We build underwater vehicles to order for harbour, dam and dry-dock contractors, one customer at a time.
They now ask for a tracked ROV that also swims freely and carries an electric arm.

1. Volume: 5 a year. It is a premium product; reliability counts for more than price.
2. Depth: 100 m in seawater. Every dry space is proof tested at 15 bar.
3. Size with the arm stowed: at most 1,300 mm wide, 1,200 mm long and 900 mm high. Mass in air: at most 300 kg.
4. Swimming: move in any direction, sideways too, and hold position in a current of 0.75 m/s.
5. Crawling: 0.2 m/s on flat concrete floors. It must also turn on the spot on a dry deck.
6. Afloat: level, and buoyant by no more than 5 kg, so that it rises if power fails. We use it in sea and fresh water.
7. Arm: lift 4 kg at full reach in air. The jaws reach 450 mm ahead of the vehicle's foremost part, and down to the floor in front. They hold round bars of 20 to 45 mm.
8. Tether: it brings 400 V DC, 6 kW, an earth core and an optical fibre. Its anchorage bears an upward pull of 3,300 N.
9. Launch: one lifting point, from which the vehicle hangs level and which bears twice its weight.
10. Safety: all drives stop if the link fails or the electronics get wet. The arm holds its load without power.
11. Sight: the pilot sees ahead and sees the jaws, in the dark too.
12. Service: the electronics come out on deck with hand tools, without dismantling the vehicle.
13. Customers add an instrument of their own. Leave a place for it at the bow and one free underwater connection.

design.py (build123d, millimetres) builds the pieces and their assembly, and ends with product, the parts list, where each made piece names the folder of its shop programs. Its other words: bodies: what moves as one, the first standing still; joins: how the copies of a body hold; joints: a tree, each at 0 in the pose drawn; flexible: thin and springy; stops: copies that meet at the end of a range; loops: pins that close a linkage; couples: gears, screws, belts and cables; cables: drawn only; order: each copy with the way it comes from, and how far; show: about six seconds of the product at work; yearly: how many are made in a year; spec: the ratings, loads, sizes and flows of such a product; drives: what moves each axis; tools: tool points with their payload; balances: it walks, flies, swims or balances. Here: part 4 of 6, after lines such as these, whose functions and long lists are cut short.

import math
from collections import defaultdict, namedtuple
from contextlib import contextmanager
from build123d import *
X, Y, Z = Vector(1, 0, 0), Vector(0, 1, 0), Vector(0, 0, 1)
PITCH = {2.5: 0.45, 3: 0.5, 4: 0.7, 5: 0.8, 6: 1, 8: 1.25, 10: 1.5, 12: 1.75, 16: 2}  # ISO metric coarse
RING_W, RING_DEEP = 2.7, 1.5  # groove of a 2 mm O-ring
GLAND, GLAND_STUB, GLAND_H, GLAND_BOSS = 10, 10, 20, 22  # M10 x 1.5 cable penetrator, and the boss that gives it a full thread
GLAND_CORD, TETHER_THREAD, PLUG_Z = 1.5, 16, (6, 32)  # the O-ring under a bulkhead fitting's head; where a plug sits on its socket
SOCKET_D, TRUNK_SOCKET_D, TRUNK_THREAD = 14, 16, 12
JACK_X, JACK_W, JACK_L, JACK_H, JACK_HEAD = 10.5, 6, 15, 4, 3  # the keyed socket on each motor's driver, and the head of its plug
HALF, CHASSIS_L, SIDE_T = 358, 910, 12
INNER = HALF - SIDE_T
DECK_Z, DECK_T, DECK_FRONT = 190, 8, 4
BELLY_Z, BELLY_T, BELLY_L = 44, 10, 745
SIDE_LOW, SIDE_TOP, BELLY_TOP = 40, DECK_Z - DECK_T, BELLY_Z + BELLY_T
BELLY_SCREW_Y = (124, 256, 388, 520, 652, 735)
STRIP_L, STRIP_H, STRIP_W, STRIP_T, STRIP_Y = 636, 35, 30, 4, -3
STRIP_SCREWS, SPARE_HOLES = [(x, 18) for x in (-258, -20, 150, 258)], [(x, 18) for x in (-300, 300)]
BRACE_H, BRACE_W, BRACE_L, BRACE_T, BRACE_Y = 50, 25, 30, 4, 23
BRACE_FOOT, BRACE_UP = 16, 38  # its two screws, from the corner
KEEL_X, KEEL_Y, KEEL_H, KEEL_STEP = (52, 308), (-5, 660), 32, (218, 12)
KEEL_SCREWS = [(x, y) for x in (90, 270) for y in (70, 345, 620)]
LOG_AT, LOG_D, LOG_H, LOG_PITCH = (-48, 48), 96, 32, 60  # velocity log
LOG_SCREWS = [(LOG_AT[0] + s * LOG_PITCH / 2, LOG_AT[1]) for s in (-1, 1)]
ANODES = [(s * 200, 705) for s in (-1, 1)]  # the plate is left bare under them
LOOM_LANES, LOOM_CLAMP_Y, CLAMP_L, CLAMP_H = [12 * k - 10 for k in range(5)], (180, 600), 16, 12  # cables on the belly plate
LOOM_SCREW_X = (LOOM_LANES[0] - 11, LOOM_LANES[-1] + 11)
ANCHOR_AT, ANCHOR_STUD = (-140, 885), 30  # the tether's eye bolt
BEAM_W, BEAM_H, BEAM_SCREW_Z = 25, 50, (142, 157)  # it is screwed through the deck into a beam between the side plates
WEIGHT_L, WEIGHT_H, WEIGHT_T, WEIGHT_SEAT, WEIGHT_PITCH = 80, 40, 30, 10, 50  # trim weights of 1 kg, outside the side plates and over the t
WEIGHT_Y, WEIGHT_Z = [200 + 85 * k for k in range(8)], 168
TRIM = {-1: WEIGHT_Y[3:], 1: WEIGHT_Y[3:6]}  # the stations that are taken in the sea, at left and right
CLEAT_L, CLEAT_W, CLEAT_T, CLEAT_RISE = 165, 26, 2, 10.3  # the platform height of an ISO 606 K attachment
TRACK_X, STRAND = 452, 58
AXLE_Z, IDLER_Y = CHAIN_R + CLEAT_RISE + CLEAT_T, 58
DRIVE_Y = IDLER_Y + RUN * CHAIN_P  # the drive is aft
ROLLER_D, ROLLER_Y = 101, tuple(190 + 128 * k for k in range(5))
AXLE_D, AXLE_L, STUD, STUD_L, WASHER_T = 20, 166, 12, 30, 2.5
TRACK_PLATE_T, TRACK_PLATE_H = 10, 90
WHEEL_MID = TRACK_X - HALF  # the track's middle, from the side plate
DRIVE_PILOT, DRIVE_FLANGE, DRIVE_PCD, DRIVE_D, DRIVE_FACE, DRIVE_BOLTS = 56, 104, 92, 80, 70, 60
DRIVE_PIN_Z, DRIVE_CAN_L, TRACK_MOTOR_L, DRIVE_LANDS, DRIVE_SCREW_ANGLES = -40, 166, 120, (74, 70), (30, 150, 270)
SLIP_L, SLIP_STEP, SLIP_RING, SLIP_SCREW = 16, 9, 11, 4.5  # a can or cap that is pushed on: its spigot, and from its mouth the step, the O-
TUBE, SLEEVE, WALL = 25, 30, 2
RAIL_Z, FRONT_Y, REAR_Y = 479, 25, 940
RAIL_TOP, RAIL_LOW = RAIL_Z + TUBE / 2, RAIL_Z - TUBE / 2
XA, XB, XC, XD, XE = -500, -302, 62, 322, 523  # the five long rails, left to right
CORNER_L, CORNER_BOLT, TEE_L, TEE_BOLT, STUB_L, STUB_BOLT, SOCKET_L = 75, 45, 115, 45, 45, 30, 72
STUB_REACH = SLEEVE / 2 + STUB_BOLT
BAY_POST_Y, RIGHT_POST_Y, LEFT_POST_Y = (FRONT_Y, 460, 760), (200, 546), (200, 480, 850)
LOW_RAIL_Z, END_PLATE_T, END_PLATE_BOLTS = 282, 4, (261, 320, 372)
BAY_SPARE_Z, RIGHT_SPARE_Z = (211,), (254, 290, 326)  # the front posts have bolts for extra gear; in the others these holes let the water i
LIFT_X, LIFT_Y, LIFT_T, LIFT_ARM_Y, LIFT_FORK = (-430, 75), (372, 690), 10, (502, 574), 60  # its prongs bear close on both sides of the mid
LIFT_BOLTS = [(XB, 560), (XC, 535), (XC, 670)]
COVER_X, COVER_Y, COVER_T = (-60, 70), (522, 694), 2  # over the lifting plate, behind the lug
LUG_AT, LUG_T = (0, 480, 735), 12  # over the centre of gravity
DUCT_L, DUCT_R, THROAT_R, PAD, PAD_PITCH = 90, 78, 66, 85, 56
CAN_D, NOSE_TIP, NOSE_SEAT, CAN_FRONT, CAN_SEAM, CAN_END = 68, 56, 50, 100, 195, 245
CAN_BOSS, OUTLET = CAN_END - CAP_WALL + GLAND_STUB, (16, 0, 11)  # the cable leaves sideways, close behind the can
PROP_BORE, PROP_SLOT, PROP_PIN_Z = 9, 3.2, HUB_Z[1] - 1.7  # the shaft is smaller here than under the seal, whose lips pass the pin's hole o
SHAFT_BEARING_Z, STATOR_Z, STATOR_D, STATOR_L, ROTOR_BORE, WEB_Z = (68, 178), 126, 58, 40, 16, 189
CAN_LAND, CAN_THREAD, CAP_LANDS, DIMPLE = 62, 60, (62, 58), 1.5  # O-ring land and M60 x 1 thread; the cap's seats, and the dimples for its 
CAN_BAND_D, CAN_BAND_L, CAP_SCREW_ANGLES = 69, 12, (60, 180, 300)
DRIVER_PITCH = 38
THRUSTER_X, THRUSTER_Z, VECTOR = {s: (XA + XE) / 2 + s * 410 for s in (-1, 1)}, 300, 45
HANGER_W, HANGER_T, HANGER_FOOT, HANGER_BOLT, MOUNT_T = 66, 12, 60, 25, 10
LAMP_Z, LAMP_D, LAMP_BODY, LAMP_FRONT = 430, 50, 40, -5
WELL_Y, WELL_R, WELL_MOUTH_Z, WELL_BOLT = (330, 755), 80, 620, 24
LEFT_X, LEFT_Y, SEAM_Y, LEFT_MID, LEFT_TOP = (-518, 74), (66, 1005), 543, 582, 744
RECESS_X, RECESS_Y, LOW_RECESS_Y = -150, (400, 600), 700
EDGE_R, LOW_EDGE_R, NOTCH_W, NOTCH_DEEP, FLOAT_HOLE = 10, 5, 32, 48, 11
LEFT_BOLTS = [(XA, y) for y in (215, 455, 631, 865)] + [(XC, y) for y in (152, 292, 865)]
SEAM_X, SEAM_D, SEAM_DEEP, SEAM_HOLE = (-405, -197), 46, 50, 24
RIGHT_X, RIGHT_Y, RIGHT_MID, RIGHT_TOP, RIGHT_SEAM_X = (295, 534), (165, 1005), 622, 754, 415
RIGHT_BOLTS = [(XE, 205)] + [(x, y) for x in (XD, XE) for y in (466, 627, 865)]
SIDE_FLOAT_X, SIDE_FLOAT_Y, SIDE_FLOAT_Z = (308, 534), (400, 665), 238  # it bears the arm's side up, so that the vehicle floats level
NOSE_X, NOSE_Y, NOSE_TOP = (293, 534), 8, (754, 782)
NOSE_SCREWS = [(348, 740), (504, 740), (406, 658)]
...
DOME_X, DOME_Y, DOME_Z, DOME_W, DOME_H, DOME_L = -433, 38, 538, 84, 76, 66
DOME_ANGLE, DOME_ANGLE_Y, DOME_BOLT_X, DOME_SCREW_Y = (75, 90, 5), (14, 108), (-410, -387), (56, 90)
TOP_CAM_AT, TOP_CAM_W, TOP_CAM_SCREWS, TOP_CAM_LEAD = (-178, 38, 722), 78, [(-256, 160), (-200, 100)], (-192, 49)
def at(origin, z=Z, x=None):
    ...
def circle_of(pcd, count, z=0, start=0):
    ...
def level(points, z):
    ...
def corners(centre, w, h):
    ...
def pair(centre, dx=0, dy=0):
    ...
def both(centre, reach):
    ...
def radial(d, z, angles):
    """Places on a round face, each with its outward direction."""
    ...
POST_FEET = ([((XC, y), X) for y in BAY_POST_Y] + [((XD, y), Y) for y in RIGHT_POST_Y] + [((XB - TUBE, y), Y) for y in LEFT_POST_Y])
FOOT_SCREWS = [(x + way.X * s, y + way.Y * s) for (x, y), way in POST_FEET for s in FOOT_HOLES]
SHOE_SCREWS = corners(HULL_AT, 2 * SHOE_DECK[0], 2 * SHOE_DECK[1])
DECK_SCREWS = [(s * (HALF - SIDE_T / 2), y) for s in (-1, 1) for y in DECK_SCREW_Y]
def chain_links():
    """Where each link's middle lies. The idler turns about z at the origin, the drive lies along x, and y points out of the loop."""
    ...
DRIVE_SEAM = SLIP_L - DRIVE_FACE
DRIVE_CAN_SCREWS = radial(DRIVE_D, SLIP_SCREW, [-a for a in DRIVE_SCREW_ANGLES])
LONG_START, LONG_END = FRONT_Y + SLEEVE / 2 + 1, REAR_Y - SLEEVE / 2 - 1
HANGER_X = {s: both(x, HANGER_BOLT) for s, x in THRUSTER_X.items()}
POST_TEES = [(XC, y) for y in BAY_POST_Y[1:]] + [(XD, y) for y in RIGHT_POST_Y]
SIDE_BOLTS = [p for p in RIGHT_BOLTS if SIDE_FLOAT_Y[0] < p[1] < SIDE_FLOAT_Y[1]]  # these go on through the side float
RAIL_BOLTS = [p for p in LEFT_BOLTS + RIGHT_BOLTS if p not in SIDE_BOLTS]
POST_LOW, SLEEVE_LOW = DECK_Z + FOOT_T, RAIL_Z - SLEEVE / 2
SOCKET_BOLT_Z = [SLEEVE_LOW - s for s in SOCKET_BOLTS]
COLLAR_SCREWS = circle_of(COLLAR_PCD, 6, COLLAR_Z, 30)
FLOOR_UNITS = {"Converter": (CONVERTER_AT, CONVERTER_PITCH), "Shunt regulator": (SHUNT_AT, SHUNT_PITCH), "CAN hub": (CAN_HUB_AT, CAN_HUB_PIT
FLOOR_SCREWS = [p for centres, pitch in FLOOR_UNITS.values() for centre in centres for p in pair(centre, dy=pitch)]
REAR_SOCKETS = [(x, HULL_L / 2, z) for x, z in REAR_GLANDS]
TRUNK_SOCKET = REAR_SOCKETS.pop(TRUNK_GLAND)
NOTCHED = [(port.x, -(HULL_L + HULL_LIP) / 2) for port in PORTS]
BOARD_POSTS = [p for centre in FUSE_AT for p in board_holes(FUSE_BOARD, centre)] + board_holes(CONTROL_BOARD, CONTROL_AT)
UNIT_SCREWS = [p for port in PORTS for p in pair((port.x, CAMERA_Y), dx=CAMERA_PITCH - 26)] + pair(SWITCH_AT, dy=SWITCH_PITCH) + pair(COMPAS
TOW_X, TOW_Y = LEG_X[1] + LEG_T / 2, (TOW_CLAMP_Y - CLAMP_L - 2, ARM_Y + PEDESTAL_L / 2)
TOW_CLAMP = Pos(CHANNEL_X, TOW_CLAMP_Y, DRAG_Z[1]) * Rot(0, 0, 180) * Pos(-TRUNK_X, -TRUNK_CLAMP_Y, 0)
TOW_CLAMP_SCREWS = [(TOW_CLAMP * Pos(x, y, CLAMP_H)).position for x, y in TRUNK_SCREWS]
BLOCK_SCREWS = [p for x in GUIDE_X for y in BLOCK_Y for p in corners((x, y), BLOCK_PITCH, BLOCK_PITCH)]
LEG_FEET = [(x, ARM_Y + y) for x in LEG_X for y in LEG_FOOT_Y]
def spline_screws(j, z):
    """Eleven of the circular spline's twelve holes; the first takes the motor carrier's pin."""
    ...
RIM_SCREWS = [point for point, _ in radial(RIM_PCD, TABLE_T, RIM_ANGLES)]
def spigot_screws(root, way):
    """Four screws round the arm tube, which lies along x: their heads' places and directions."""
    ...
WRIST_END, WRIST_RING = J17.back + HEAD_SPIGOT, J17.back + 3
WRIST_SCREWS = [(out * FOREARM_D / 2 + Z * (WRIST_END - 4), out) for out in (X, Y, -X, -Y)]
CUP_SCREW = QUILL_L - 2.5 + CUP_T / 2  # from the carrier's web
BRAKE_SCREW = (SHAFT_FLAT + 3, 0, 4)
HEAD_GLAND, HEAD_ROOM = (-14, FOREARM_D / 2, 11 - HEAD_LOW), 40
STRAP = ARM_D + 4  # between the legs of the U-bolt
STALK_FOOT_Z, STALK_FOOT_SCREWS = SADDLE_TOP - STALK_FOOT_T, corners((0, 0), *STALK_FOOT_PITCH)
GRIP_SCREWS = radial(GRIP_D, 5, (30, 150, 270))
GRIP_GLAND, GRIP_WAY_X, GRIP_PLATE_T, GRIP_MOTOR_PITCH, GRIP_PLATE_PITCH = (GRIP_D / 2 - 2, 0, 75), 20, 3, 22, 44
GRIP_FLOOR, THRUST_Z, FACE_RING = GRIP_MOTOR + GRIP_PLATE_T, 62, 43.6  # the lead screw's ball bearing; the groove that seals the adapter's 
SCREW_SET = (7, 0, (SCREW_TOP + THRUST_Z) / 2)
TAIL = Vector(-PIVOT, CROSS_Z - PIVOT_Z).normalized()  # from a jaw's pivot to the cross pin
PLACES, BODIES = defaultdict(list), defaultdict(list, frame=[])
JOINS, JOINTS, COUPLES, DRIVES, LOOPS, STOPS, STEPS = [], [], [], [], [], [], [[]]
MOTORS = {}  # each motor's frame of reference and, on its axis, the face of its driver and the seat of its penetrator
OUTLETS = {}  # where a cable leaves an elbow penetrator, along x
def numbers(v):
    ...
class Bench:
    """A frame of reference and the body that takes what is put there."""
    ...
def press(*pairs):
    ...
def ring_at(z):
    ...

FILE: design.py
def fit_thruster(b, name, hand, outlet=0):
    front, rear = SHAFT_BEARING_Z
    with b.group(f"{name} nose"):
        nose = b.put("Thruster nose")
        with b.group(f"{name} rotor", Z, 120):
            shaft = b.put("Propeller shaft", body=name)
            rotor = b.put("Thruster rotor", Pos(0, 0, STATOR_Z), Z, 70, name, (shaft, "glue"))
            rings = [b.bearing("Bearing 6000", Pos(0, 0, z), name, way, 70) for z, way in ((front, -Z), (rear, Z))]
        b.put("Propeller seal", at((0, 0, NOSE_TIP + 7), -Z), -Z, 55, join=(nose, "press"))
        b.put("O-ring 59x2", ring_at(CAN_FRONT + 2), Z, 100)
    with b.group(f"{name} can", Z, 100):
        can = b.put("Thruster can", join=(nose, "glue"))  # threadlocker, which also keeps the fine thread from galling
        stator = b.put("Thruster stator", Pos(0, 0, STATOR_Z), -Z, 80, join=(can, "glue"))
        driver = b.put("Thruster driver", Pos(0, 0, WEB_Z), Z, 30)
        b.screws("Cap", 3, 12, level(pair((0, 0), DRIVER_PITCH), WEB_Z + 5 + BOARD_T), Z)
        b.put("O-ring 55x2", ring_at(CAN_SEAM + SLIP_RING), Z, 25)
    b.plug(name, driver, WEB_Z + 5 + BOARD_T, CAN_BOSS)
    with b.group(f"{name} cap", Z, 25):
        b.put("Thruster cap")
        b.outlet(name, CAN_BOSS, outlet)
    for point, out in radial(CAP_LANDS[0] - 2 * DIMPLE, CAN_SEAM + SLIP_SCREW, CAP_SCREW_ANGLES):
        b.screws("Set", 3, 4, [point + out * 4], out)
    b.on(body=name).spring_pin(3, 20, (0, 0, PROP_PIN_Z), X, shaft)
    b.put("Duct", way=-Z, travel=90)
    b.screws("Button", 4, 16, COLLAR_SCREWS, -Z)
    b.put(f"{hand} propeller", way=-Z, travel=65, body=name)
    b.put("Bullet nut", way=-Z, travel=35, body=name, join=(shaft, "glue"))  # threadlocker; the pin takes the torque
    press((rings[0][0], shaft), (rings[1][0], shaft), (rings[0][1], nose))
    b.hinge(name, origin=(0, 0, front))
    DRIVES.append({"joint": name, "by": [stator, rotor], "rated": 1.8, "peak": 4, "speed": 15600})


def fit_joint(b, name, j, housing_name, moves, turn=0, axis=Z, limits=None, capped=True, outlet=None, **more):
    """A strain wave joint; `turn` clocks its output."""
    n, spin = j.size, f"{name} rotor"
    out, turning, quill_z = b.on(Rot(0, 0, turn), moves), b.on(body=spin), j.web - 3
    housing = b.put(housing_name)
    with b.group(f"{name} output", -Z, 25):
        hub = out.put(f"Output hub {j.output}")
        out.put(f"Seal sleeve {n}", way=-Z, travel=20, join=(hub, "press"))  # on a film of sealant
        inner, outer = b.bearing(f"Crossed roller {j.output}", Pos(0, 0, HUB_T), moves, Z, 15)  # both rings are pressed on, with retaining compound
        out.put(f"Retaining ring {n}", Pos(0, 0, j.race_end), Z, 10)
    b.put(f"Bore ring {j.output}", Pos(0, 0, HUB_T - SNAP_W), -Z, 20)
    b.put(f"Joint seal {j.output}", at((0, 0, 8), -Z), -Z, 20, join=(housing, "press"))  # open toward the sea
    out.put(f"Pin {j.dowel}x{DOWEL_L}", Pos(j.dowel_at) * Pos(0, 0, -DOWEL_L / 2), -Z, 10, join=(hub, "press"))
    flexspline = out.put(f"Flexspline {n}", way=Z, travel=85)
    out.screws("Cap", 5, 14, circle_of(j.boss_pcd, j.boss_screws, HUB_T + BOSS_T, 30), Z)  # class 12.9, 9 N m, with threadlocker
    rod = out.put(f"Encoder rod {n}", Pos(0, 0, 3), Z, 85, join=(hub, "glue"))
    spline = b.put(f"Circular spline {n}", way=Z, travel=65)
    b.screws("Cap", 3, 12, spline_screws(j, j.spline + j.width), Z)  # class 12.9, with threadlocker
    with b.group(f"{name} motor", Z, 70):
        carrier = b.put(f"Motor carrier {n}")  # it slides in on grease; its pin takes the motor's torque, and the cap's spigot keeps it on its shoulder
        pin = b.spring_pin(3.5, 12, (j.pcd / 2, 0, j.web - 1), -Z, carrier)
        quill = b.put("Bearing quill", Pos(0, 0, quill_z), Z, 45, join=(carrier, "press"))
        rings = [b.bearing("Bearing 688", Pos(0, 0, z), spin, way, 35) for z, way in ((quill_z, -Z), (quill_z + QUILL_L - 5, Z))]
        stator = b.put(f"Joint stator {n}", Pos(0, 0, j.stator), Z, 40, join=(carrier, "glue"))
        with b.group(f"{name} rotor", Z, 60):
            shaft = turning.put(f"Rotor shaft {n}")
            cup = turning.put(f"Rotor cup {n}", way=Z, travel=40)
            turning.screws("Set", 3, 6, [(SHAFT_FLAT + 6, 0, j.web + CUP_SCREW)], X, 15)
            rotor = turning.put(f"Joint rotor {n}", Pos(0, 0, j.stator), -Z, 45, join=(cup, "glue"))
            turning.put(f"Brake hub {n}", Pos(0, 0, j.brake), Z, 15)
            turning.screws("Set", 3, 3, [Vector(BRAKE_SCREW) + Z * j.brake], X)
        generator = turning.put(f"Wave generator {n}", way=-Z, travel=20)
        turning.screws("Set", 3, 4, [(SHAFT_FLAT + 4, 0, j.set_screw[2])], X)
        b.put(f"Brake {n}", Pos(0, 0, j.brake), Z, 15)
        b.screws("Cap", 3, 8, level(j.brake_screws, j.brake + BRAKE_FLANGE), Z)
    out.put("Encoder magnet", Pos(0, 0, j.back - 0.5), Z, 25, join=(rod, "glue"))  # the hollow rotor shaft passes over it
    driver = b.put("Joint driver", Pos(0, 0, j.back), Z, 25)
    b.screws("Cap", 2.5, 8, level(pair((0, 0), DRIVER_PITCH), j.back + 2 + BOARD_T), Z)
    b.plug(name, driver, j.back + 2 + BOARD_T, j.gland)
    if capped:
        with b.group(f"{name} cap", Z, 15):
            b.put(f"Joint cap {n}")
            b.put(f"O-ring {j.od - 1}x2", ring_at(j.back + 2), -Z, 10)
            b.outlet(name, j.gland, outlet)
        b.screws("Button", 3, 10, circle_of(j.od + 8, 4, j.end + CAP_T, 45), Z)
    press((inner, hub), (outer, housing), (pin, spline), *((r[0], shaft) for r in rings), *((r[1], quill) for r in rings))
    b.hinge(name, moves, axis=axis, **({"range": list(limits)} if limits else {}), **more)
    b.hinge(spin, axis=axis)
    COUPLES.append({"follows": spin, "drive": name, "ratio": -j.ratio, "between": [generator, flexspline], "unit": True})
    DRIVES.append({"joint": name, "by": [stator, rotor], "rated": j.rated, "peak": j.peak, "speed": 21600 / j.ratio, "brake": True})


def fit_track_drive(b, name):
    with b.group(f"{name} drive", -Z, 200):
        housing = b.put("Drive housing")
        with b.group(f"{name} shaft", -Z, 270):
            shaft = b.put("Drive shaft", body=name)
            rings = [b.bearing("Bearing 6005", Pos(0, 0, z), name, way, travel) for z, way, travel in ((-16, Z, 215), (4 - DRIVE_FACE, -Z, 20))]
            motor = b.unit(["Track motor", ("Track motor shaft", name)], Pos(0, 0, -DRIVE_FACE), -Z, 45)
            b.on(body=name).spring_pin(6, 30, (0, 0, DRIVE_PIN_Z), X, shaft)
        b.screws("Cap", 4, 16, circle_of(DRIVE_BOLTS, 4, -DRIVE_FACE - 8, 45), -Z)
        for z in (-2, 5):
            b.put("Drive seal", Pos(0, 0, z), Z, 200, join=(housing, "press"))
        can = b.on(at((0, 0, DRIVE_SEAM), -Z, X))
        can.put("O-ring 67x2", ring_at(SLIP_RING), Z, 140)
        can.plug(name, motor[0], SLIP_L + TRACK_MOTOR_L, DRIVE_CAN_L)
        with can.group(f"{name} can", Z, 150):
            can.put("Drive can")
            can.outlet(name, DRIVE_CAN_L, None)
        for point, out in DRIVE_CAN_SCREWS:
            can.screws("Button", 4, 10, [point], out)
    b.screws("Cap", 5, 20, circle_of(DRIVE_PCD, 6, -10), -Z, [300, X * 160])
    press(*((r[0], shaft) for r in rings), *((r[1], housing) for r in rings))
    DRIVES.append({"joint": name, "by": motor, "rated": 30, "peak": 45, "speed": 240})
    return shaft


def fit_track(s, side):
    name, idler, out = f"{side} track", f"{side} idler", s * X
    axle = {y: ROV.on(at((s * HALF, y, AXLE_Z), out, Y)) for y in (IDLER_Y, *ROLLER_Y, DRIVE_Y)}
    fixed = (IDLER_Y, *ROLLER_Y)
    shaft = fit_track_drive(axle[DRIVE_Y].on(Pos(0, 0, -SIDE_T)), name)
    sprocket = axle[DRIVE_Y].put("Sprocket", way=Z, travel=190, body=name)
    axle[DRIVE_Y].on(body=name).spring_pin(8, 40, (0, 0, WHEEL_MID), X, shaft)
    for y in fixed:
        axle[y].put("Idler axle" if y == IDLER_Y else "Roller axle", way=Z, travel=35)

    def nuts(x, way):  # the idler's are tightened to 15 N m, which its cross-drilled studs bear
        ROV.many("Washer M12", [(x, y, AXLE_Z) for y in fixed], way, 23)
        ROV.many("Lock nut M12", [Vector(x, y, AXLE_Z) + way * WASHER_T for y in fixed], way, 21)

    nuts(s * INNER, -out)
    with axle[IDLER_Y].group(idler, Z, 200):
        wheel = axle[IDLER_Y].put("Sprocket", body=idler)
        for z, way in ((2, -Z), (AXLE_L - 2, Z)):
            axle[IDLER_Y].put("Flanged bush", at((0, 0, z), way), way, 20, idler, (wheel, "press"))
    for k, y in enumerate(ROLLER_Y, 1):
        axle[y].put("Road roller", way=Z, travel=200, body=f"{side} roller {k}")
        ROV.hinge(f"{side} roller {k}", origin=(s * TRACK_X, y, AXLE_Z), axis=X)
    outer = HALF + AXLE_L
    with ROV.group(f"{side} track plate", out, 35):
        plate = ROV.put("Track plate", Pos(s * (outer + TRACK_PLATE_T / 2) - TRACK_PLATE_T / 2, 0, 0))
        axle[DRIVE_Y].put("Flanged bush", at((0, 0, AXLE_L), -Z), -Z, 20, join=(plate, "press"))
    nuts(s * (outer + TRACK_PLATE_T), out)
    ROV.screws("Cap", 5, 70, [(s * x, 0, AXLE_Z) for x in (HALF - SIDE_T / 2, outer + TRACK_PLATE_T / 2)], -Y)  # they draw the idler forward
    loop = ROV.on(at((s * TRACK_X, IDLER_Y, AXLE_Z), X, Y))
    chains = [loop.put("Chain", Pos(0, 0, z), "wound") for z in both(0, STRAND)]  # the cleats are welded on at the bench, and the finished track is wrapped on and closed by connecting links
    runs = defaultdict(list)
    for link in chain_links()[::2]:
        cleat = loop.on(link * at((0, CLEAT_RISE, 0), Y, Z))
        runs[tuple(cleat.way(Z))].append(cleat.copy("Cleat"))
    for way, cleats in runs.items():
        ROV.step(cleats, Vector(way), 15)
        JOINS.extend([cleat, chain, "weld"] for cleat in cleats for chain in chains)
    ROV.hinge(name, origin=(s * TRACK_X, DRIVE_Y, AXLE_Z), axis=X)
    ROV.hinge(idler, origin=(s * TRACK_X, IDLER_Y, AXLE_Z), axis=X)
    COUPLES.extend({"follows": idler, "drive": name, "between": [wheel, sprocket], "belt": chain} for chain in chains)


def fit_chassis():
    ROV.put("Belly plate", Pos(0, 0, BELLY_Z))
    for s in (-1, 1):
        ROV.put("Side plate", Pos(s * (HALF - SIDE_T / 2) - SIDE_T / 2, 0, 0), s * X, 20)
        ROV.screws("Cap", 5, 20, [(s * HALF, y, BELLY_Z + BELLY_T / 2) for y in BELLY_SCREW_Y], s * X)
    ROV.step([ROV.copy("Loom clamp", Pos(0, y, BELLY_TOP)) for y in LOOM_CLAMP_Y], Z, 140)
    ROV.screws("Cap", 4, 20, [(x, y, BELLY_TOP + CLAMP_H) for x in LOOM_SCREW_X for y in LOOM_CLAMP_Y], Z)
    ROV.put("Velocity log", Pos(*LOG_AT, BELLY_Z), -Z, 25)
    ROV.screws("Cap", 5, 16, level(LOG_SCREWS, BELLY_TOP), Z)
    ROV.put("Keel float", Pos(0, 0, BELLY_Z - KEEL_H), -Z, 10)
    ROV.many("Washer 6x18", level(KEEL_SCREWS, BELLY_Z - KEEL_H + 12), -Z, 15)
    ROV.screws("Cap", 6, 30, level(KEEL_SCREWS, BELLY_Z - KEEL_H + 10.4), -Z)
    ROV.anodes(level(ANODES, BELLY_Z), -Z)
    for s, side in ((-1, "left"), (1, "right")):
        fit_track(s, side)
        brace = ROV.on(at((s * INNER, BRACE_Y, BELLY_TOP), Z, s * Y))
        brace.put("Corner brace", way=Z, travel=135)
        brace.screws("Cap", 5, 12, [(0, BRACE_FOOT, BRACE_T)], Z)
        brace.screws("Cap", 5, 12, [(0, BRACE_T, BRACE_UP)], Y)
    ROV.put("Lower strip", Pos(0, STRIP_Y, BELLY_TOP), -Y, 40)
    ROV.screws("Cap", 5, 12, level(STRIP_SCREWS, BELLY_TOP + STRIP_T), Z)
    ROV.put("Anchor beam", Pos(0, ANCHOR_AT[1], SIDE_TOP - BEAM_H / 2), Z, 60)
    for s in (-1, 1):
        ROV.screws("Cap", 6, 25, [(s * HALF, ANCHOR_AT[1], z) for z in BEAM_SCREW_Z], s * X)
    with ROV.group("deck", Z, 60):
        ROV.put("Deck", Pos(0, 0, SIDE_TOP))
        ROV.put("Upper strip", Pos(0, STRIP_Y, SIDE_TOP), -Z, 20)
        ROV.screws("Button", 5, 20, level(STRIP_SCREWS, DECK_Z), Z)
        ROV.many("Lock nut M5", level(STRIP_SCREWS, SIDE_TOP - STRIP_T), -Z, 12)
    ROV.screws("Cap", 5, 20, level(DECK_SCREWS, DECK_Z), Z)
    ROV.put("Eye bolt", Pos(*ANCHOR_AT, DECK_Z), Z, 35)  # with threadlocker


def fit_posts():
    for k, ((x, y), way) in enumerate(POST_FEET, 1):
        with ROV.group(f"post {k}", Z, 320):
            foot = ROV.put("Post foot", at((x, y, DECK_Z), Z, way))
            ROV.put({XC: "Bay post", XD: "Right post"}.get(x, "Left post"), at((x, y, POST_LOW), X, Z), Z, 20, join=(foot, "weld"))
    ROV.screws("Cap", 6, 12, level(FOOT_SCREWS, POST_LOW), Z)
    ROV.many("Crush sleeve", [(XC, y - TUBE / 2, z) for y in BAY_POST_Y for z in END_PLATE_BOLTS], -Y)
    for name, y0, y1 in zip(("Front low rail", "Rear low rail"), BAY_POST_Y, BAY_POST_Y[1:]):
        with ROV.group(name.lower(), X, 60):
            low = ROV.put(name, at((XC, y0 + TUBE / 2 + END_PLATE_T, LOW_RAIL_Z), -Z, Y))
            for y, s in ((y0, 1), (y1, -1)):
                ROV.put("End plate", at((XC, y + s * TUBE / 2, LOW_RAIL_Z), s * Y, -s * X), -s * Y, 20, join=(low, "weld"))
    for y, (fore, aft) in zip(BAY_POST_Y, ((0, END_PLATE_T), (END_PLATE_T, END_PLATE_T), (END_PLATE_T, 0))):
        ROV.bolts([(XC, y - TUBE / 2 - fore, z) for z in END_PLATE_BOLTS], -Y, TUBE + fore + aft, 40)
    ROV.bolts([(XC, FRONT_Y - TUBE / 2, z) for z in BAY_SPARE_Z] + [(XD, RIGHT_POST_Y[0] - TUBE / 2, z) for z in RIGHT_SPARE_Z], -Y, TUBE, 35, "Crush sleeve")


def fit_hull():
    """The housing slides in from the bow, and out again for work on its boards, with frame and floats in place."""
    b, top = ROV.on(Pos(*HULL_AT)), TRAY_Z + TRAY_T
    side = [(-HULL_W / 2, y, z) for y, z in SIDE_GLANDS]
    with b.group("pressure housing", -Y, 800):
        tub = b.put("Lower hull")
        for turn in (0, 180):
            b.put("Hull shoe", Rot(0, 0, turn) * Pos(0, -SHOE_END, -HULL_LOW - SHOE_T), -Z, 20)
        b.screws("Cap", 6, 16, level(corners((0, 0), 2 * SHOE_HULL[0], 2 * SHOE_HULL[1]), -HULL_LOW - SHOE_T + 6.5), -Z)
        b.glands("Bulkhead socket", REAR_SOCKETS, Y)
        b.glands("Trunk socket", [TRUNK_SOCKET], Y, TRUNK_THREAD)
        b.glands("Bulkhead socket", side, -X)
        b.many("Blank plug", side[-1:], -X, 15)
        b.glands("Vent plug", [(-HULL_W / 2, *VENT_AT)], -X)
        for name, (x, z), size in (("Tether connector", TETHER_AT, TETHER_THREAD), ("Fibre connector", FIBRE_AT, GLAND), ("Depth sensor", DEPTH_AT, GLAND)):
            b.glands(name, [(x, HULL_L / 2, z)], Y, size)
        b.put("Earth terminal", at((*EARTH_AT, HULL_FLOOR), Z, -X), Z, 80)
        b.screws("Cap", 5, 8, level([EARTH_AT], HULL_FLOOR + 0.8), Z)
        b.put("Leak probe", Pos(*LEAK_AT, HULL_FLOOR), Z, 80, join=(tub, "glue"))
        b.step([b.copy(name, Pos(*p, HULL_FLOOR)) for name, (centres, _) in FLOOR_UNITS.items() for p in centres], Z, 80)
        b.screws("Cap", 5, 10, level(FLOOR_SCREWS, HULL_FLOOR + 4), Z)
        b.many("Standoff M5x80", level(PILLARS, HULL_FLOOR), Z, 80)
        with b.group("electronics", Z, 30):
            b.put("Electronics tray", Pos(0, 0, TRAY_Z))
            b.many("Standoff M3x8", level(BOARD_POSTS, top), Z, 10)
            for name, place in (*(("Fuse board", Pos(*centre, top + BOARD_LIFT)) for centre in FUSE_AT), ("Control board", Pos(*CONTROL_AT, top + BOARD_LIFT)), ("Fibre switch", Pos(*SWITCH_AT, top)),
                                ("Attitude sensor", Pos(*COMPASS_AT, top) * Rot(0, 0, 90)), ("Laser scanner", Pos(PORTS[0].x, CAMERA_Y, top)), ("Main camera", Pos(PORTS[1].x, CAMERA_Y, top))):
                b.put(name, place, Z, 30)
            b.screws("Cap", 3, 6, level(BOARD_POSTS, top + BOARD_LIFT + BOARD_T), Z)
            b.screws("Cap", 4, 8, level(UNIT_SCREWS, top + 4), Z)
        b.screws("Cap", 5, 10, level(PILLARS, top), Z)
        b.put("Hull seal", Pos(0, 0, -0.27 * HULL_CORD), Z, 130)
        b.put("Upper hull", way=Z, travel=130)
        b.screws("Cap", 5, 25, level([p for p in HULL_SCREWS if p not in NOTCHED], LIP_HIGH), Z)
        b.screws("Cap", 5, 20, level(NOTCHED, LIP_HIGH - LIP_NOTCH), Z)
        for point, way in zip(HULL_ANODES, (-X, Y)):
            b.anodes([point], way)
        for port, size in zip(PORTS, ("Small", "Large")):
            face = b.on(at((port.x, -HULL_L / 2, PORT_Z), -Y, X))
            face.put(f"O-ring {port.opening + 2}x2", Pos(0, 0, GASKET_T - RING_DEEP / 2), Z, 20)
            for part, z in (("window gasket", 0), ("window", GASKET_T), ("window cushion", GASKET_T + GLASS_T)):
                face.put(f"{size} {part}", Pos(0, 0, z), Z, 20)
            face.put(f"{size} window ring", way=Z, travel=20)
            face.screws("Cap", 5, 16, circle_of(port.pcd, 3, 8, port.start), Z)
    for s in (-1, 1):
        ROV.screws("Cap", 6, 16, level([p for p in SHOE_SCREWS if s * (p[1] - HULL_AT[1]) > 0], DECK_Z + SHOE_T - 6.5), Z, [23, s * Y * 320])
    b.many("Cable plug", REAR_SOCKETS, Y, 15)
    b.many("Trunk plug", [TRUNK_SOCKET], Y, 15)
    b.many("Cable plug", side[:-1], -X, [16, Vector(-30, 30, 0), -X * 250])


def fit_slide():
    with ROV.group("slide base", Z, 320):
        base = ROV.put("Slide base", Pos(0, 0, DECK_Z))
        for x, y in MAGNETS:
            ROV.put("Home magnet", Pos(x, y, BASE_Z - MAGNET_T), Z, 10, join=(base, "glue"))
        rack = ROV.put("Rack", Pos(RACK_X, PINION_AT[1], PINION_AT[2] - PINION_R), Z, 20)
        ROV.screws("Countersunk", 4, 14, [(RACK_X, y, DECK_Z) for y in RACK_SCREW_Y], -Z)
        ROV.step([ROV.copy("Guide rail", Pos(x, 0, BASE_Z)) for x in GUIDE_X], Z, 20)
        ends = [GUIDE_SCREWS[len(GUIDE_SCREWS) // 2], GUIDE_SCREWS[-1]]
        ROV.screws("Cap", 4, 16, level([p for p in GUIDE_SCREWS if p not in ends], BASE_Z + GUIDE_H - 5.3), Z)
    ROV.put("Cable channel", at((CHANNEL_X, CHANNEL_Y[0], BASE_Z), Z, Y), Z, 25)
    ROV.screws("Cap", 5, 16, level(BASE_SCREWS, BASE_Z), Z)
    ROV.screws("Button", 5, 16, level(CHANNEL_SCREWS, BASE_Z + CHANNEL_T), Z)
    ROV.put("Trunk clamp", Pos(0, 0, BASE_Z + CHANNEL_T), Z, 25)
    ROV.screws("Cap", 4, 20, level(TRUNK_SCREWS, BASE_Z + CHANNEL_T + CLAMP_H), Z)
    b = ROV.on(body="carriage")
    with b.group("carriage", Y, 300):
        plate = b.put("Carriage plate", Pos(0, 0, CARRIAGE_Z))
        blocks = b.step([b.copy("Guide block", Pos(x, y, BASE_Z)) for x in GUIDE_X for y in BLOCK_Y], -Z, 10)
        b.screws("Cap", 4, 10, level(BLOCK_SCREWS, CARRIAGE_TOP - 4.5), Z)
        b.put("Cable splitter", Pos(0, 0, CARRIAGE_TOP), Z, 10)
        b.screws("Cap", 4, 30, level(SPLITTER_SCREWS, CARRIAGE_TOP + SPLITTER_H), Z)
        b.many("Cable plug", level(BRANCH_SOCKETS, CARRIAGE_TOP + SPLITTER_H), Z, 15)
        b.many("Trunk plug", level([FEED_SOCKET], CARRIAGE_TOP + SPLITTER_H), Z, 15)
        b.step([b.copy("Pedestal leg", Pos(x, ARM_Y, CARRIAGE_TOP)) for x in LEG_X], Z, 10)
        b.screws("Cap", 5, 16, level(LEG_FEET, CARRIAGE_Z + 5.5), -Z)
        b.put("Tow bracket", at((TOW_X, 0, DRAG_Z[1]), -Z, Y), X, 20)
        b.screws("Cap", 4, 16, [(TOW_X + TOW_T, y, TOW_SCREW_Z) for y in both(ARM_Y, TOW_SCREW_Y)], X)
        b.put("Home switch", Pos(*HOME_AT, BASE_Z + HOME_GAP), Z, 40)
        for z, way in ((CARRIAGE_Z, -Z), (CARRIAGE_TOP, Z)):
            b.many("Nut M8", level([HOME_AT], z), way)
    ROV.unit(["Drag chain", ("Towed drag chain", "carriage")], way=Z, travel=[15, Y * 480])
    for bench, screws in zip((ROV, b), DRAG_SCREWS):
        bench.screws("Countersunk", 3, 10, screws, Z)
    b.put("Trunk clamp", TOW_CLAMP, Z, 25)
    b.screws("Cap", 4, 20, TOW_CLAMP_SCREWS, Z)
    stops = ROV.many("Rail buffer", level(ends, BASE_Z + GUIDE_H), Z, 15)
    ROV.many("Rail stop", level(ends, BASE_Z + GUIDE_H), Z, 15)
    ROV.screws("Cap", 4, 30, level(ends, BASE_Z + GUIDE_H + STOP_H), Z)
    JOINTS.append({"name": "slide", "type": "slide", "on": "frame", "moves": "carriage", "at": [GUIDE_X[1], ARM_Y, BASE_Z + GUIDE_H], "axis": [0, -1, 0], "range": [round(v, 1) for v in SLIDE_RANGE]})
    STOPS.extend({"joint": "slide", "at": round(end, 1), "between": pair_} for end, pair_ in zip(SLIDE_RANGE, ([blocks[3], stops[1]], [blocks[2], stops[0]])))
    with b.group("slide drive", Z, 230):
        fit_joint(b.on(at(PINION_AT, -X, Y)), "pinion", J17_WIDE, "Slide housing", "pinion", 90, -Z, PINION_RANGE, outlet=180)
        wheel = b.on(at(PINION_AT, X, -Z), "pinion")
        pinion = wheel.put("Pinion", way=Z, travel=10)
        wheel.screws("Cap", 4, 20, circle_of(J17.output_pcd, 6, PINION_W), Z)
    b.screws("Cap", 6, 30, level(LUG_SCREWS, CARRIAGE_TOP + LUG_H), Z)
    for x, y in LUG_PINS:
        b.spring_pin(5, 30, (x, y, CARRIAGE_TOP + LUG_H - 15), Z, plate)
    b.put("Pinion guard", Pos(*PINION_AT), Z, 100)
    b.screws("Cap", 4, 12, level(GUARD_SCREWS, CARRIAGE_TOP + GUARD_FOOT), Z)
    COUPLES.append({"follows": "slide", "drive": "pinion", "ratio": math.radians(PINION_R), "between": [rack, pinion]})


PINION_RANGE = [round(math.degrees((end + way * OVERRUN) / PINION_R), 1) for end, way in zip(SLIDE_RANGE, (1, -1))]
SLIDE_OUT = math.floor(PINION_RANGE[1])  # the pinion's angle with the arm run out to the bow
SHOULDER = at((ARM_X + SHOULDER_FACE, ARM_Y, YAW_Z + TABLE_T + SHOULDER_H), X, Y)
UPPER = SHOULDER * Rot(0, 0, 180 - UPPER_ANGLE)
ELBOW_AT = (UPPER * Pos(UPPER_ARM, 0, -SHOULDER_FACE)).position
WRIST_AT = ELBOW_AT - Z * WRIST_FACE
SADDLE = UPPER * at((SADDLE_AT, 0, -SHOULDER_FACE), -Y, X)
STALK = SADDLE * at((0, STALK_X, SADDLE_TOP), -Y, X)

def fit_gripper(b):
    b.put("O-ring 44x2", Pos(0, 0, RING_DEEP / 2), Z, 10)
    b.put("Gripper adapter", way=Z, travel=10)
    b.screws("Cap", 4, 16, circle_of(J17.output_pcd, 6, 10), Z)
    b.put("O-ring 55x2", ring_at(SLIP_RING), Z, 15)
    with b.group("gripper", Z, 25):
        body = b.put("Gripper body")
        b.glands("Penetrator", [GRIP_GLAND], X)
        with b.group("rod bush", Z, 60):
            b.put("Rod bush", join=(body, "press"))
            b.put("O-ring 17x2", ring_at(ROD_BUSH_Z + 3), -Z, 10)
            for z in ROD_RING_Z:
                b.put("O-ring 12x2", ring_at(z), Z, 15)
        with b.group("jaws", Z, 60):
            rod = b.put("Push rod", body="push rod")
            for name, turn in (("right jaw", 0), ("left jaw", 180)):
                jaw = b.on(Rot(0, 0, turn) * at((PIVOT, 0, PIVOT_Z), -Y, X))
                with jaw.group(name, Z, 30):
                    finger = jaw.put("Jaw", body=name)
                    jaw.put("Jaw pad", way=-X, travel=10, body=name, join=(finger, "glue"))
                jaw.hinge(name, axis=-Z, range=[0, round(2 * math.degrees(math.atan(GRIP_STROKE / 2 / PIVOT)), 2)])
                LOOPS.append({"between": [name, "push rod"], "type": "slot", "at": b.point((0, 0, CROSS_Z)), "axis": b.way(Y), "along": jaw.way(TAIL)})
        b.put("Pin 5x40", at((0, -20, CROSS_Z), Y), Y, 55, "push rod", (rod, "press"))
        for x in both(0, PIVOT):
            b.put("Pin 5x40", at((x, -20, PIVOT_Z), Y), Y, 55, join=(body, "press"))
        with b.group("gripper motor", -Z, 90):
            motor = b.unit(["Gripper motor", ("Gripper motor shaft", "lead screw")])
            b.put("Gripper motor plate", Pos(0, 0, GRIP_MOTOR), Z, 20)
            b.screws("Cap", 3, 8, level(pair((0, 0), dy=GRIP_MOTOR_PITCH), GRIP_FLOOR), Z)
            b.put("Thrust washer", Pos(0, 0, GRIP_FLOOR), Z, 15)
            screw = b.put("Lead screw", way=Z, travel=15, body="lead screw")
            b.on(body="lead screw").screws("Set", 3, 5, [SCREW_SET], X)
            inner, outer = b.bearing("Bearing 6801", Pos(0, 0, THRUST_Z), "lead screw", Z, 30)
        b.screws("Cap", 3, 8, level(pair((0, 0), dy=GRIP_PLATE_PITCH), GRIP_MOTOR), -Z)
    press((inner, screw), (outer, body))
    for point, out in GRIP_SCREWS:
        b.screws("Button", 4, 10, [point], out)
    b.hinge("grip", "lead screw", (0, 0, ROD_TOP), -Z, range=[0, 360 * GRIP_STROKE / PITCH[6]], after={"upper arm": 10})
    JOINTS.append({"name": "push rod", "type": "slide", "on": b.body, "moves": "push rod", "at": b.point((0, 0, ROD_TOP + 10)), "axis": b.way(Z), "range": [0, GRIP_STROKE]})
    COUPLES.append({"follows": "push rod", "drive": "grip", "ratio": PITCH[6] / 360, "between": [rod, screw]})
    DRIVES.append({"joint": "grip", "by": motor, "rated": 0.4, "peak": 0.5, "speed": 720})


def fit_arm():
    carriage, turret, upper = ROV.on(body="carriage"), ROV.on(body="turret"), ROV.on(UPPER, "upper arm")
    with ROV.group("yaw joint", Z, 140):
        yaw = carriage.on(at((ARM_X, ARM_Y, YAW_Z), -Z, X))
        fit_joint(yaw, "shoulder yaw", J20, "Yaw housing", "turret", 0, -Z, both(0, YAW_RANGE), outlet=180, after={"upper arm": 90 - UPPER_ANGLE})
        yaw.put("Pin 6x16", Pos(YAW_STOP_R, 0, 0.5 - YAW_STOP_DEEP), -Z, 20, join=("Yaw housing-1", "press"))
        yaw.anodes([YAW_ANODE], -Y)
    for s, x in zip((-1, 1), LEG_X):
        carriage.screws("Cap", 6, 20, [(x + s * LEG_T / 2, ARM_Y + y, YAW_Z - z) for y, z in LEG_SCREWS], s * X)
    with carriage.group("pedestal panel", -Y, [5, Z * 210]):
        carriage.put("Pedestal panel", at((ARM_X, ARM_Y - PEDESTAL_L / 2, CARRIAGE_TOP), -Y, X))
        carriage.put("Grommet", at((HOME_AT[0], ARM_Y - PEDESTAL_L / 2, HOME_CABLE_Z), -Y), -Y, 10)
    carriage.screws("Button", 4, 10, [(x, ARM_Y - PEDESTAL_L / 2 - PANEL_T, z) for x in LEG_X for z in PANEL_Z], -Y)
    table = turret.on(Pos(ARM_X, ARM_Y, YAW_Z))
    table.put("Turntable", way=Z, travel=60)
    table.screws("Cap", 4, 12, circle_of(J20.output_pcd, 6, TABLE_T - 4), Z)
    table.screws("Button", 3, 10, RIM_SCREWS, Z)
    with ROV.group("shoulder joint", Z, 60):
        fit_joint(turret.on(SHOULDER), "upper arm", J20, "Shoulder housing", "upper arm", 180 - UPPER_ANGLE, -Z, (-ARM_DROP - UPPER_ANGLE, 90 - UPPER_ANGLE), after={"pinion": SLIDE_OUT})
    table.screws("Countersunk", 5, 14, level(corners((0, 0), 2 * EAR_X, 2 * EAR), TABLE_T + EAR_T), Z)
    axis, forearm = upper.on(Pos(0, 0, -SHOULDER_FACE)), ROV.on(Pos(ELBOW_AT), "forearm")
    with upper.group("arm", -Z, [DOWEL_L / 2 + 1, X * 150]):
        upper.put("Shoulder knuckle")
        axis.put("Arm tube", way=X, travel=40)
        with upper.group("elbow joint", X, 40):
            fit_joint(axis.on(Pos(UPPER_ARM, 0, ELBOW_FACE) * Rot(0, 0, 180)), "elbow", J17, "Elbow housing", "forearm", UPPER_ANGLE, -Z, (-12, 138), outlet=0)
        for point, out in spigot_screws(ROOT, 1) + spigot_screws(UPPER_ARM - NECK, -1):
            axis.screws("Button", 5, 12, [point], out)
        saddle, stalk = Bench(SADDLE, "upper arm"), Bench(STALK, "upper arm")
        with saddle.group("arm camera", Z, 30):
            foot = saddle.put("Stalk foot", Pos(0, 0, STALK_FOOT_Z))
            stalk.put("Camera stalk", way=Y, travel=20, join=(foot, "weld"))
            saddle.put("Camera saddle", way=-Z, travel=20)
            saddle.screws("Cap", 4, 10, level(STALK_FOOT_SCREWS, SADDLE_TOP), Z)
            stalk.unit(["Arm camera", "Arm camera band"], way=Z, travel=40)
            stalk.screws("Cap", 4, 8, level(STALK_HOLES, STALK_T + 3), Z)
        saddle.put("U-bolt", way=-Z, travel=90)
        saddle.many("Lock nut M4", level(pair((0, 0), dy=STRAP), SADDLE_TOP), Z, 12)
        for x in TIE_AT:
            axis.put("Cable tie", Pos(x, 0, 0), "tied", join=("Arm tube-1", "tie"))
        with forearm.group("forearm", -X, 90):
            forearm.put("Forearm head")
            forearm.glands("Penetrator", [HEAD_GLAND], Y)
            wrist = forearm.on(Pos(0, 0, -WRIST_FACE))
            with wrist.group("wrist joint", -Z, 25):
                fit_joint(wrist, "wrist", J17, "Wrist housing", "hand", limits=(-90, 90), capped=False)
                wrist.put("O-ring 61x2", ring_at(WRIST_RING), Z, 20)
            for point, out in WRIST_SCREWS:
                wrist.screws("Button", 3, 10, [point], out)
            liner, _ = wrist.unit(["Band clamp liner", "Band clamp"], Pos(0, 0, BAND_Z), -Z, 35)
            JOINS.append([liner, "Wrist housing-1", "clamp"])
            fit_gripper(Bench(at(WRIST_AT, -Z, X), "hand"))
        forearm.screws("Cap", 4, 12, [(ELBOW_FACE - HEAD_CHEEK + 2, u, v) for u, v, _ in circle_of(J17.output_pcd, 6)], -X)
    upper.screws("Cap", 4, 12, circle_of(J20.output_pcd, 6, 4 - CHEEK_T), -Z)


def fit_sleeve(x, y, along, way, travel, corner=False, stub=None, socket=False):
    """A welded fitting about the point where two tubes cross; it returns its bolts' places."""
    centre = Vector(x, y, RAIL_Z)
    with ROV.group(f"fitting {len(PLACES['Corner sleeve']) + len(PLACES['Tee sleeve']) + 1}", way, travel):
        sleeve = ROV.put("Corner sleeve" if corner else "Tee sleeve", at(centre - along * (SLEEVE if corner else TEE_L) / 2, Z, along))
        if stub:
            ROV.put("Stub sleeve", at(centre + stub * SLEEVE / 2, Z, stub), stub, 20, join=(sleeve, "weld"))
        if socket:
            ROV.put("Post socket", at((x, y, SLEEVE_LOW), X, -Z), -Z, 20, join=(sleeve, "weld"))
    reaches = [along * CORNER_BOLT] if corner else [along * s for s in both(0, TEE_BOLT)]
    return [centre + Z * SLEEVE / 2 + v for v in reaches + ([stub * STUB_REACH] if stub else [])]


HORIZONTAL = {f"{side} {end} thruster": (s, e, Vector(THRUSTER_X[s], y + e * (TUBE + HANGER_T) / 2, THRUSTER_Z), Vector(s * math.sin(math.radians(VECTOR)), e * math.cos(math.radians(VECTOR)), 0))
              for side, s in (("left", -1), ("right", 1)) for end, e, y in (("front", 1, FRONT_Y), ("rear", -1, REAR_Y))}
VERTICAL = {f"{side} {end} lift thruster": (s, e, Vector(x + s * TUBE / 2, y, RAIL_Z)) for side, s, x in (("left", -1, XB), ("right", 1, XD)) for end, e, y in zip(("front", "rear"), (1, -1), WELL_Y)}


def fit_frame():
    with ROV.group("frame", Z, 460):
        ROV.put("Rear rail", Pos(XA - TUBE / 2, REAR_Y, RAIL_Z))
        bolts = [p for x, way, travel in ((XB, -X, 280), (XC, X, 540), (XD, X, 280)) for p in fit_sleeve(x, REAR_Y, X, way, travel, stub=-Y)]
        bolts += [p for x, s in ((XA, 1), (XE, -1)) for p in fit_sleeve(x, REAR_Y, s * X, -s * X, 80, True, -Y)]
        for name, x in (("Left outer", XA), ("Left inner", XB), ("Bay", XC), ("Right inner", XD), ("Right outer", XE)):
            ROV.put(f"{name} rail", at((x, LONG_START, RAIL_Z), Z, Y), -Y, 50)
        bolts += [p for x, y in POST_TEES[::-1] for p in fit_sleeve(x, y, Y, -Y, y + 25, socket=True)]
        with ROV.group("left front rail", -Y, 50):
            ROV.put("Left front rail", Pos(XA - TUBE / 2, FRONT_Y, RAIL_Z))
            bolts += fit_sleeve(XB, FRONT_Y, X, -X, 280, stub=Y) + fit_sleeve(XA, FRONT_Y, X, -X, 80, True, Y) + fit_sleeve(XC, FRONT_Y, Y, X, 50, True, -X, True)
        with ROV.group("right front rail", -Y, 50):
            ROV.put("Right front rail", Pos(XD - TUBE / 2, FRONT_Y, RAIL_Z))
            bolts += fit_sleeve(XD, FRONT_Y, X, -X, 80, True, Y) + fit_sleeve(XE, FRONT_Y, -X, X, 80, True, Y)
        ROV.bolts(bolts, Z, SLEEVE, 40, "Long crush sleeve")
        ROV.many("Tie rod sleeve", level(RAIL_BOLTS, RAIL_LOW), -Z)
        ROV.many("Crush sleeve", [(XB + TUBE / 2, y, RAIL_Z) for y in LEFT_POST_Y], X)
        with ROV.group("lifting member", -Z, 330):
            plate = ROV.put("Lifting plate", Pos(0, 0, RAIL_LOW - LIFT_T))
            ROV.put("Lifting lug", Pos(*LUG_AT[:2], RAIL_LOW), Z, 20, join=(plate, "weld"))
        ROV.many("Crush sleeve", level(LIFT_BOLTS, RAIL_TOP), Z)
        ROV.put("Recess cover", Pos(0, 0, RAIL_TOP), Z, 20)
        ROV.screws("Button", 6, 35, [(x, y, RAIL_TOP + COVER_T * (x == XC)) for x, y in LIFT_BOLTS], Z)
        ROV.put("Tube cap", at((XA - SLEEVE / 2, FRONT_Y, RAIL_Z), -X, Y), -X, 20, join=("Left front rail-1", "press"))
        shackle = ROV.on(at(LUG_AT, Y, Vector(-1, 0, 0).rotate(Axis.Y, -15)), "shackle")
        shackle.put("Shackle", way=X, travel=50)
        shackle.put("Shackle pin", way=Z, travel=55)
        ROV.hinge("shackle", origin=LUG_AT, axis=Y, slack=True)
        for name, (s, e, centre, axis) in HORIZONTAL.items():
            with ROV.group(name, -Z, 60):
                thruster = ROV.on(at(centre - axis * DUCT_L / 2, axis, Z))
                fit_thruster(thruster, name, "Right" if s * e > 0 else "Left", -90 * s * e)
                ROV.put("Thruster hanger", Pos(centre + Z * PAD), Z, 20)
                thruster.screws("Tapping", 4.8, 22, [(PAD + MOUNT_T, 0, z) for z in both(DUCT_L / 2, PAD_PITCH / 2)], X)
            ROV.sleeved([(x, centre.Y - e * (TUBE + HANGER_T / 2), RAIL_Z) for x in HANGER_X[s]], -e * Y, 35)
        for name, (s, e, seat) in VERTICAL.items():
            with ROV.group(name, Z, 160):
                thruster = ROV.on(at((seat.X + s * (MOUNT_T + PAD), seat.Y, WELL_MOUTH_Z), -Z, -s * X))
                fit_thruster(thruster, name, "Right" if s * e > 0 else "Left")
                ROV.put("Thruster plate", at(seat, s * X, s * Y), -s * X, 20)
                thruster.screws("Tapping", 4.8, 22, [(PAD + MOUNT_T, 0, z) for z in both(DUCT_L / 2, PAD_PITCH / 2)], X)
            ROV.sleeved([(seat.X - s * TUBE, y, RAIL_Z) for y in both(seat.Y, WELL_BOLT)], -s * X, 35)
    ROV.bolts([(x + SLEEVE / 2, y, z) for x, y in [(XC, FRONT_Y), *POST_TEES] for z in SOCKET_BOLT_Z], X, SLEEVE, 40, "Long crush sleeve")
    ROV.bolts([(XB - 1.5 * TUBE, y, RAIL_Z) for y in LEFT_POST_Y], -X, 2 * TUBE, 60, "Crush sleeve")


def fit_cameras():
    head = ROV.on(Pos(*TILT_AT), "camera head")
    with ROV.group("tilting camera", Z, 80):
        ROV.put("Camera shelf", Pos(0, SHELF_BACK, SHELF_TOP))
        servo = head.unit([("Tilt servo", "frame"), "Tilt servo shaft"], way=Z, travel=20)
        ROV.screws("Countersunk", 4, 12, level(SERVO_SCREWS, RAIL_TOP), -Z)
        ROV.screws("Cap", 3, 6, level(SERVO_FOOT_SCREWS, SHELF_TOP + SERVO_FOOT_T), Z)
        head.unit(["Tilt camera", "Tilt camera glass", "Tilt camera lights", "Tilt camera screw heads"], way=-X, travel=30)
        head.screws("Set", 4, 10, [(TILT_L / 2 + 3.5, 0, 14.5)], Z)
        ROV.put("Pivot block", Pos(PIVOT_BLOCK_X, 0, SHELF_TOP), -X, 25)
        ROV.screws("Countersunk", 4, 12, level(PIVOT_SCREWS, RAIL_TOP), -Z)
    ROV.bolts([(x, FRONT_Y - TUBE / 2, RAIL_Z) for x in SHELF_BOLT_X], -Y, TUBE + SHELF_T, 40, "Crush sleeve")
    ROV.hinge("camera tilt", "camera head", TILT_AT, X, range=[-45, 45])
    DRIVES.append({"joint": "camera tilt", "by": servo, "rated": 3, "peak": 6, "speed": 60})
    ROV.many("Crush sleeve", [(x, FRONT_Y, RAIL_TOP) for x in DOME_BOLT_X], Z)
    ROV.put("Dome bracket", at((DOME_X - DOME_ANGLE[2], 0, RAIL_TOP), Z, Y), Z, 30)
    ROV.bolts([(x, FRONT_Y, RAIL_TOP + DOME_ANGLE[2]) for x in DOME_BOLT_X], Z, TUBE + DOME_ANGLE[2], 40)
    ROV.unit(["Dome camera", "Dome", "Dome camera screw heads"], Pos(DOME_X + DOME_W / 2, DOME_Y, DOME_Z), Z, 90)
    ROV.screws("Cap", 5, 12, [(DOME_X - DOME_ANGLE[2], y, DOME_Z) for y in DOME_SCREW_Y], -X)
    for x in THRUSTER_X.values():
        ROV.unit(["Lamp", "Lamp LEDs", "Lamp glass", "Lamp screw heads"], at((x, LAMP_FRONT, LAMP_Z), Y, X), -Y, 95)
        ROV.screws("Set", 5, 12, [(x + LAMP_BODY / 2 + 12, FRONT_Y + (TUBE + HANGER_T) / 2, LAMP_Z)], X)


def fit_floats():
    for name, z in (("Lower front", RAIL_TOP), ("Left front", LEFT_MID)):
        ROV.put(f"{name} float", Pos(0, 0, z), Z, 270)
    ROV.put("Wear plate", at((0, RECESS_Y[0] + WEAR_T, 0), -Y, X), Z, 210)
    ROV.screws("Tapping", 6.3, 38, [(x, RECESS_Y[0] + WEAR_T, z) for x, z in WEAR_SCREWS], Y)
    for name, z in (("Lower rear", RAIL_TOP), ("Left rear", LEFT_MID), ("Right lower", RAIL_TOP), ("Right front", RIGHT_MID), ("Right rear", RIGHT_MID)):
        ROV.put(f"{name} float", Pos(0, 0, z), Z, 270)
    ROV.put("Side float", Pos(0, 0, SIDE_FLOAT_Z), X, 280)
    for rods, seat, washer, thick, length in ((LEFT_BOLTS, LEFT_TOP - NOTCH_DEEP, 24, 2, 255), ([p for p in RIGHT_BOLTS if p in RAIL_BOLTS], RIGHT_TOP - NOTCH_DEEP, 24, 2, 265),
                                              (SIDE_BOLTS, RIGHT_TOP - NOTCH_DEEP, 24, 2, 495), ([(x, SEAM_Y) for x in SEAM_X], LEFT_TOP - SEAM_DEEP, 40, 3, 255)):
        ROV.many(f"Tie rod M8x{length}", level(rods, seat + thick + 11), Z, length + 55)
        ROV.many(f"Washer 8x{washer}", level(rods, seat), Z, 55)
        ROV.many("Lock nut M8", level(rods, seat + thick), Z, 55)  # 3 N m, which the foam bears
    for x, way_out in ((XA, [-X * 120]), (XC, [X * 35, Z * 400]), (XD, [-X * 45, Z * 400]), (XE, [X * 120])):
        ROV.many("Lock nut M8", level([p for p in RAIL_BOLTS if p[0] == x], RAIL_LOW), -Z, [16, *way_out])
    ROV.many("Washer 8x24", level(SIDE_BOLTS, SIDE_FLOAT_Z), -Z, [16, X * 280])
    ROV.many("Lock nut M8", level(SIDE_BOLTS, SIDE_FLOAT_Z - 2), -Z, [16, X * 280])
    ROV.put("Nose float", way=Z, travel=280)
    ROV.many("Washer 6x28", [(x, NOSE_Y, z) for x, z in NOSE_SCREWS], -Y, 10)
    ROV.screws("Tapping", 6.3, 200, [(x, NOSE_Y - 2, z) for x, z in NOSE_SCREWS], -Y)
    with ROV.group("top camera", Z, 90):
        ROV.put("Top camera bracket", Pos(0, 0, LEFT_TOP))
        ROV.put("Top camera", Pos(*TOP_CAM_AT), -Z, 40)
        ROV.screws("Cap", 6, 25, [Vector(TOP_CAM_AT) + X * 14], X)
    ROV.screws("Tapping", 6.3, 38, level(TOP_CAM_SCREWS, LEFT_TOP + 12), Z)
    ROV.put("Cable splice", at(SPLICE_AT, X), "poured")
    ROV.put("Beacon", Pos(*BEACON_AT, BEACON_Z), Z, 20)
    ROV.screws("Tapping", 6.3, 38, level(pair(BEACON_AT, BEACON_PITCH), BEACON_Z + 3), Z)


def fit_trim():
    for s, stations in TRIM.items():
        ROV.step([ROV.copy("Trim weight", at((s * HALF, y, WEIGHT_Z), s * X, Y)) for y in stations], s * X, 220)
        ROV.screws("Cap", 6, 20, [(s * (HALF + WEIGHT_SEAT), y, WEIGHT_Z) for station in stations for y in both(station, WEIGHT_PITCH / 2)], s * X, 240)


ROV = Bench()
fit_chassis()
fit_posts()
fit_slide()
fit_arm()
fit_frame()
fit_cameras()
fit_floats()
fit_hull()
fit_trim()


def copies(name, piece):
    return [piece.moved(place) for place in PLACES[name]]


# ---------------------------------------------------------------- cables

CABLES = []
POWER, SIGNAL, CORES, DATA, LEAD = 7, 6, 4, 3, 1.5  # diameters: a thruster's cable, the others, a cable's cores without their jacket, its data pairs, one lead
THRUSTER_LEAD, TRACK_LEAD = 2.4, 2  # 1.5 and 1 mm2 of copper in thin-wall insulation
# A drive's enable core runs with its supply cores, to its plug on the fuse board, and is not drawn apart


def cable(d, *route, bend=None, finish="black rubber", on=ROV):
    """Lays a cable round the corners of its route. A body's name after a corner says that the bend there flexes, and that this body carries what follows."""
    points, bodies = [], [on.body]
    for item in route:
        if isinstance(item, str):
            bodies[-1] = item
        else:
            points.append(Vector(on.point(item)))
            bodies.append(bodies[-1])
    runs = [q - p for p, q in zip(points, points[1:])]
    ways = [run.normalized() for run in runs]
    wish = [0, *((bend or 4 * d) * math.tan(math.radians(u.get_angle(v)) / 2) for u, v in zip(ways, ways[1:])), 0]
    share = [min(1, run.length / (a + b + 1e-9)) for run, a, b in zip(runs, wish, wish[1:])]
    cut = [w * min(share[max(k - 1, 0):k + 1]) for k, w in enumerate(wish)]
    through = []
    for k, way in enumerate(ways):
        start, end = points[k] + way * cut[k], points[k + 1] - way * cut[k + 1]
        through += [[bodies[k + 1], numbers(p), numbers(way)] for p in ((start, end) if (end - start).length > 1 else (end if k else start,))]
    CABLES.append({"d": d, "finish": finish, "through": through})


def into(motor, corner):
    """The last corner of a motor's cable, on its axis, and its end in the penetrator."""
    bench, _, seat = MOTORS[motor]
    return bench.point((0, 0, corner)), bench.point((0, 0, seat + GLAND_H))


def wire_motors():
    phases, turn, thrusters = ((-1, "red rubber"), (0, "yellow rubber"), (1, "blue rubber")), 16, (*HORIZONTAL, *VERTICAL)
    for name, (bench, driver, seat) in MOTORS.items():  # a turn of slack lets the cap be held off while it is plugged in
        d = THRUSTER_LEAD if name in thrusters else TRACK_LEAD if name.endswith("track") else LEAD
        for shift, colour in zip(both(0, d / 2 + 0.05), ("black rubber", "red rubber")):
            low, roof = driver + JACK_H + JACK_HEAD / 2 + shift, seat - GLAND_STUB
            high = max(roof - 4 * d + shift, low)
            start = [(0, shift, roof), (0, shift, high), (0, turn, high), (-turn, turn, high), (-turn, -turn, low)]
            if name == "wrist":
                x, y, z = Vector(HEAD_GLAND) + Z * (WRIST_FACE + shift)
                start = [(x, y - GLAND_STUB, z), (x, -11, z), (14, -11, z - 3), (14, 13, z - 7), (-13, 13, z - 12), (-13, -turn, low)]
            cable(d, *start, (JACK_X, -turn, low), (JACK_X, -JACK_L / 2, low), bend=3 * d + 0.5, finish=colour, on=bench)
    for k, colour in phases:
        x = k * (THRUSTER_LEAD + 0.1)
        for name in thrusters:
            cable(THRUSTER_LEAD, (x, DRIVER_PITCH / 2, WEB_Z + 5), (x, DRIVER_PITCH / 2 + 1, STATOR_Z + STATOR_L + 6), finish=colour, on=MOTORS[name][0])
        x = k * (LEAD + 0.5)
        for name, j in (("pinion", J17), ("shoulder yaw", J20), ("upper arm", J20), ("elbow", J17), ("wrist", J17)):
            cable(LEAD, (x, LEADS_R, j.back + 2), (x, LEADS_R, j.brake - 1), (x, j.motor / 2 - 4.5, j.stator + j.stack + j.winding), finish=colour, on=MOTORS[name][0])
    x, _, z = GRIP_GLAND
    for y, colour in ((-1, "red rubber"), (1, "black rubber")):
        cable(LEAD, (x - GLAND_STUB, y, z), (GRIP_WAY_X - 3, y, z), (GRIP_WAY_X - 3, y, 52), (GRIP_WAY_X, y, 42), (GRIP_WAY_X, y, 28), (14, y, 28), finish=colour, on=Bench(at(WRIST_AT, -Z, X), "hand"))


HULL = ROV.on(Pos(*HULL_AT))
BOARD_TOP = TRAY_Z + TRAY_T + BOARD_LIFT + BOARD_T
WIRE_Z, REAR_WAY, FRONT_WAY, SIDE_WAY = BOARD_TOP + 4, 214, 54, -131  # in the housing: the terminals' mouths, the tray's two windows, the loom along the left wall


def to_fuse(board, way):
    x = FUSE_AT[board][0] + FUSE_WAYS[way]
    return (x, REAR_WAY, SIDE_GLANDS[0][1]), (x, REAR_WAY, WIRE_Z), (x, FUSE_AT[board][1] + FUSE_BOARD[1] / 2 - 2, WIRE_Z)


def to_control(way):
    x = CONTROL_AT[0] + CONTROL_WAYS[way]
    return (x, FRONT_WAY, 0), (x, FRONT_WAY, WIRE_Z), (x, CONTROL_AT[1] + CONTROL_BOARD[1] / 2 - 2, WIRE_Z)


SWITCH_Z, SWITCH_PORTS = TRAY_Z + TRAY_T + 16, (31, 35, 39, 57, 61, 65, 43)


def to_switch(port):
    x = SWITCH_PORTS[port]
    return (x, FRONT_WAY, 4), (x, FRONT_WAY, SWITCH_Z), (x, SWITCH_AT[1] + 45, SWITCH_Z)


def to_hub(hub, port):
    """Forward between the converters, and across to a port in the hub's rear face."""
    (x, y), lane = CAN_HUB_AT[hub], (2 * (2 * hub - 1), HULL_FLOOR + 27 + 4 * port)
    x, y, z = x + 10 * (port - 3.5), y + CAN_HUB_L / 2, HULL_FLOOR + 17
    row = y + 15 + 3.5 * (LAST_WAY - port if hub else port)
    return (lane[0], REAR_WAY + 10, lane[1]), (lane[0], row, lane[1]), (x, row, z), (x, y, z)


def inner_leads(supply, data):
    return [(CORES, supply, "black rubber")] + [(DATA, route, "blue rubber") for route in data]


def from_side(gland, supply, *data):
    """Wires a socket of the left wall to its terminal and its data port, and gives the start of the cable outside."""
    y, z = SIDE_GLANDS[gland]
    for d, inside, colour in inner_leads(supply, data):
        loom = [(SIDE_WAY, y, z), (SIDE_WAY, *inside[0][1:])] if y != inside[0][1] else []
        cable(d, (GLAND_STUB - HULL_W / 2, y, z), *loom, *inside, finish=colour, on=HULL)
    return HULL.point((-HULL_W / 2 - PLUG_Z[1], y, z)), HULL.point((-HULL_W / 2 - 64, y, z))


def from_rear(gland, supply, low, *data):
    """The same for the rear wall; outside, the cable drops through the deck to the height `low`."""
    x, z = REAR_GLANDS[gland]
    for d, inside, colour in inner_leads(supply, data):
        to_x, _, to_z = inside[0]
        over = [(x, 262, z), (x, 225, to_z), (to_x, 110, to_z)] if to_z >= 0 else [(x, 268, z), (to_x, 250, to_z)]
        cable(d, (x, HULL_L / 2 - GLAND_STUB, z), *over, *inside, finish=colour, on=HULL)
    start = Vector(HULL.point((x, HULL_L / 2 + PLUG_Z[1], z)))
    drop = DRIVE_Y if z == REAR_GLANDS[0][1] else 790
    return start, (start.X, drop, start.Z), (start.X, drop, low)


def to_outlet(name, corner):
    return OUTLETS[name].point((corner, 0, 0)), OUTLETS[name].point((0, 0, 0))
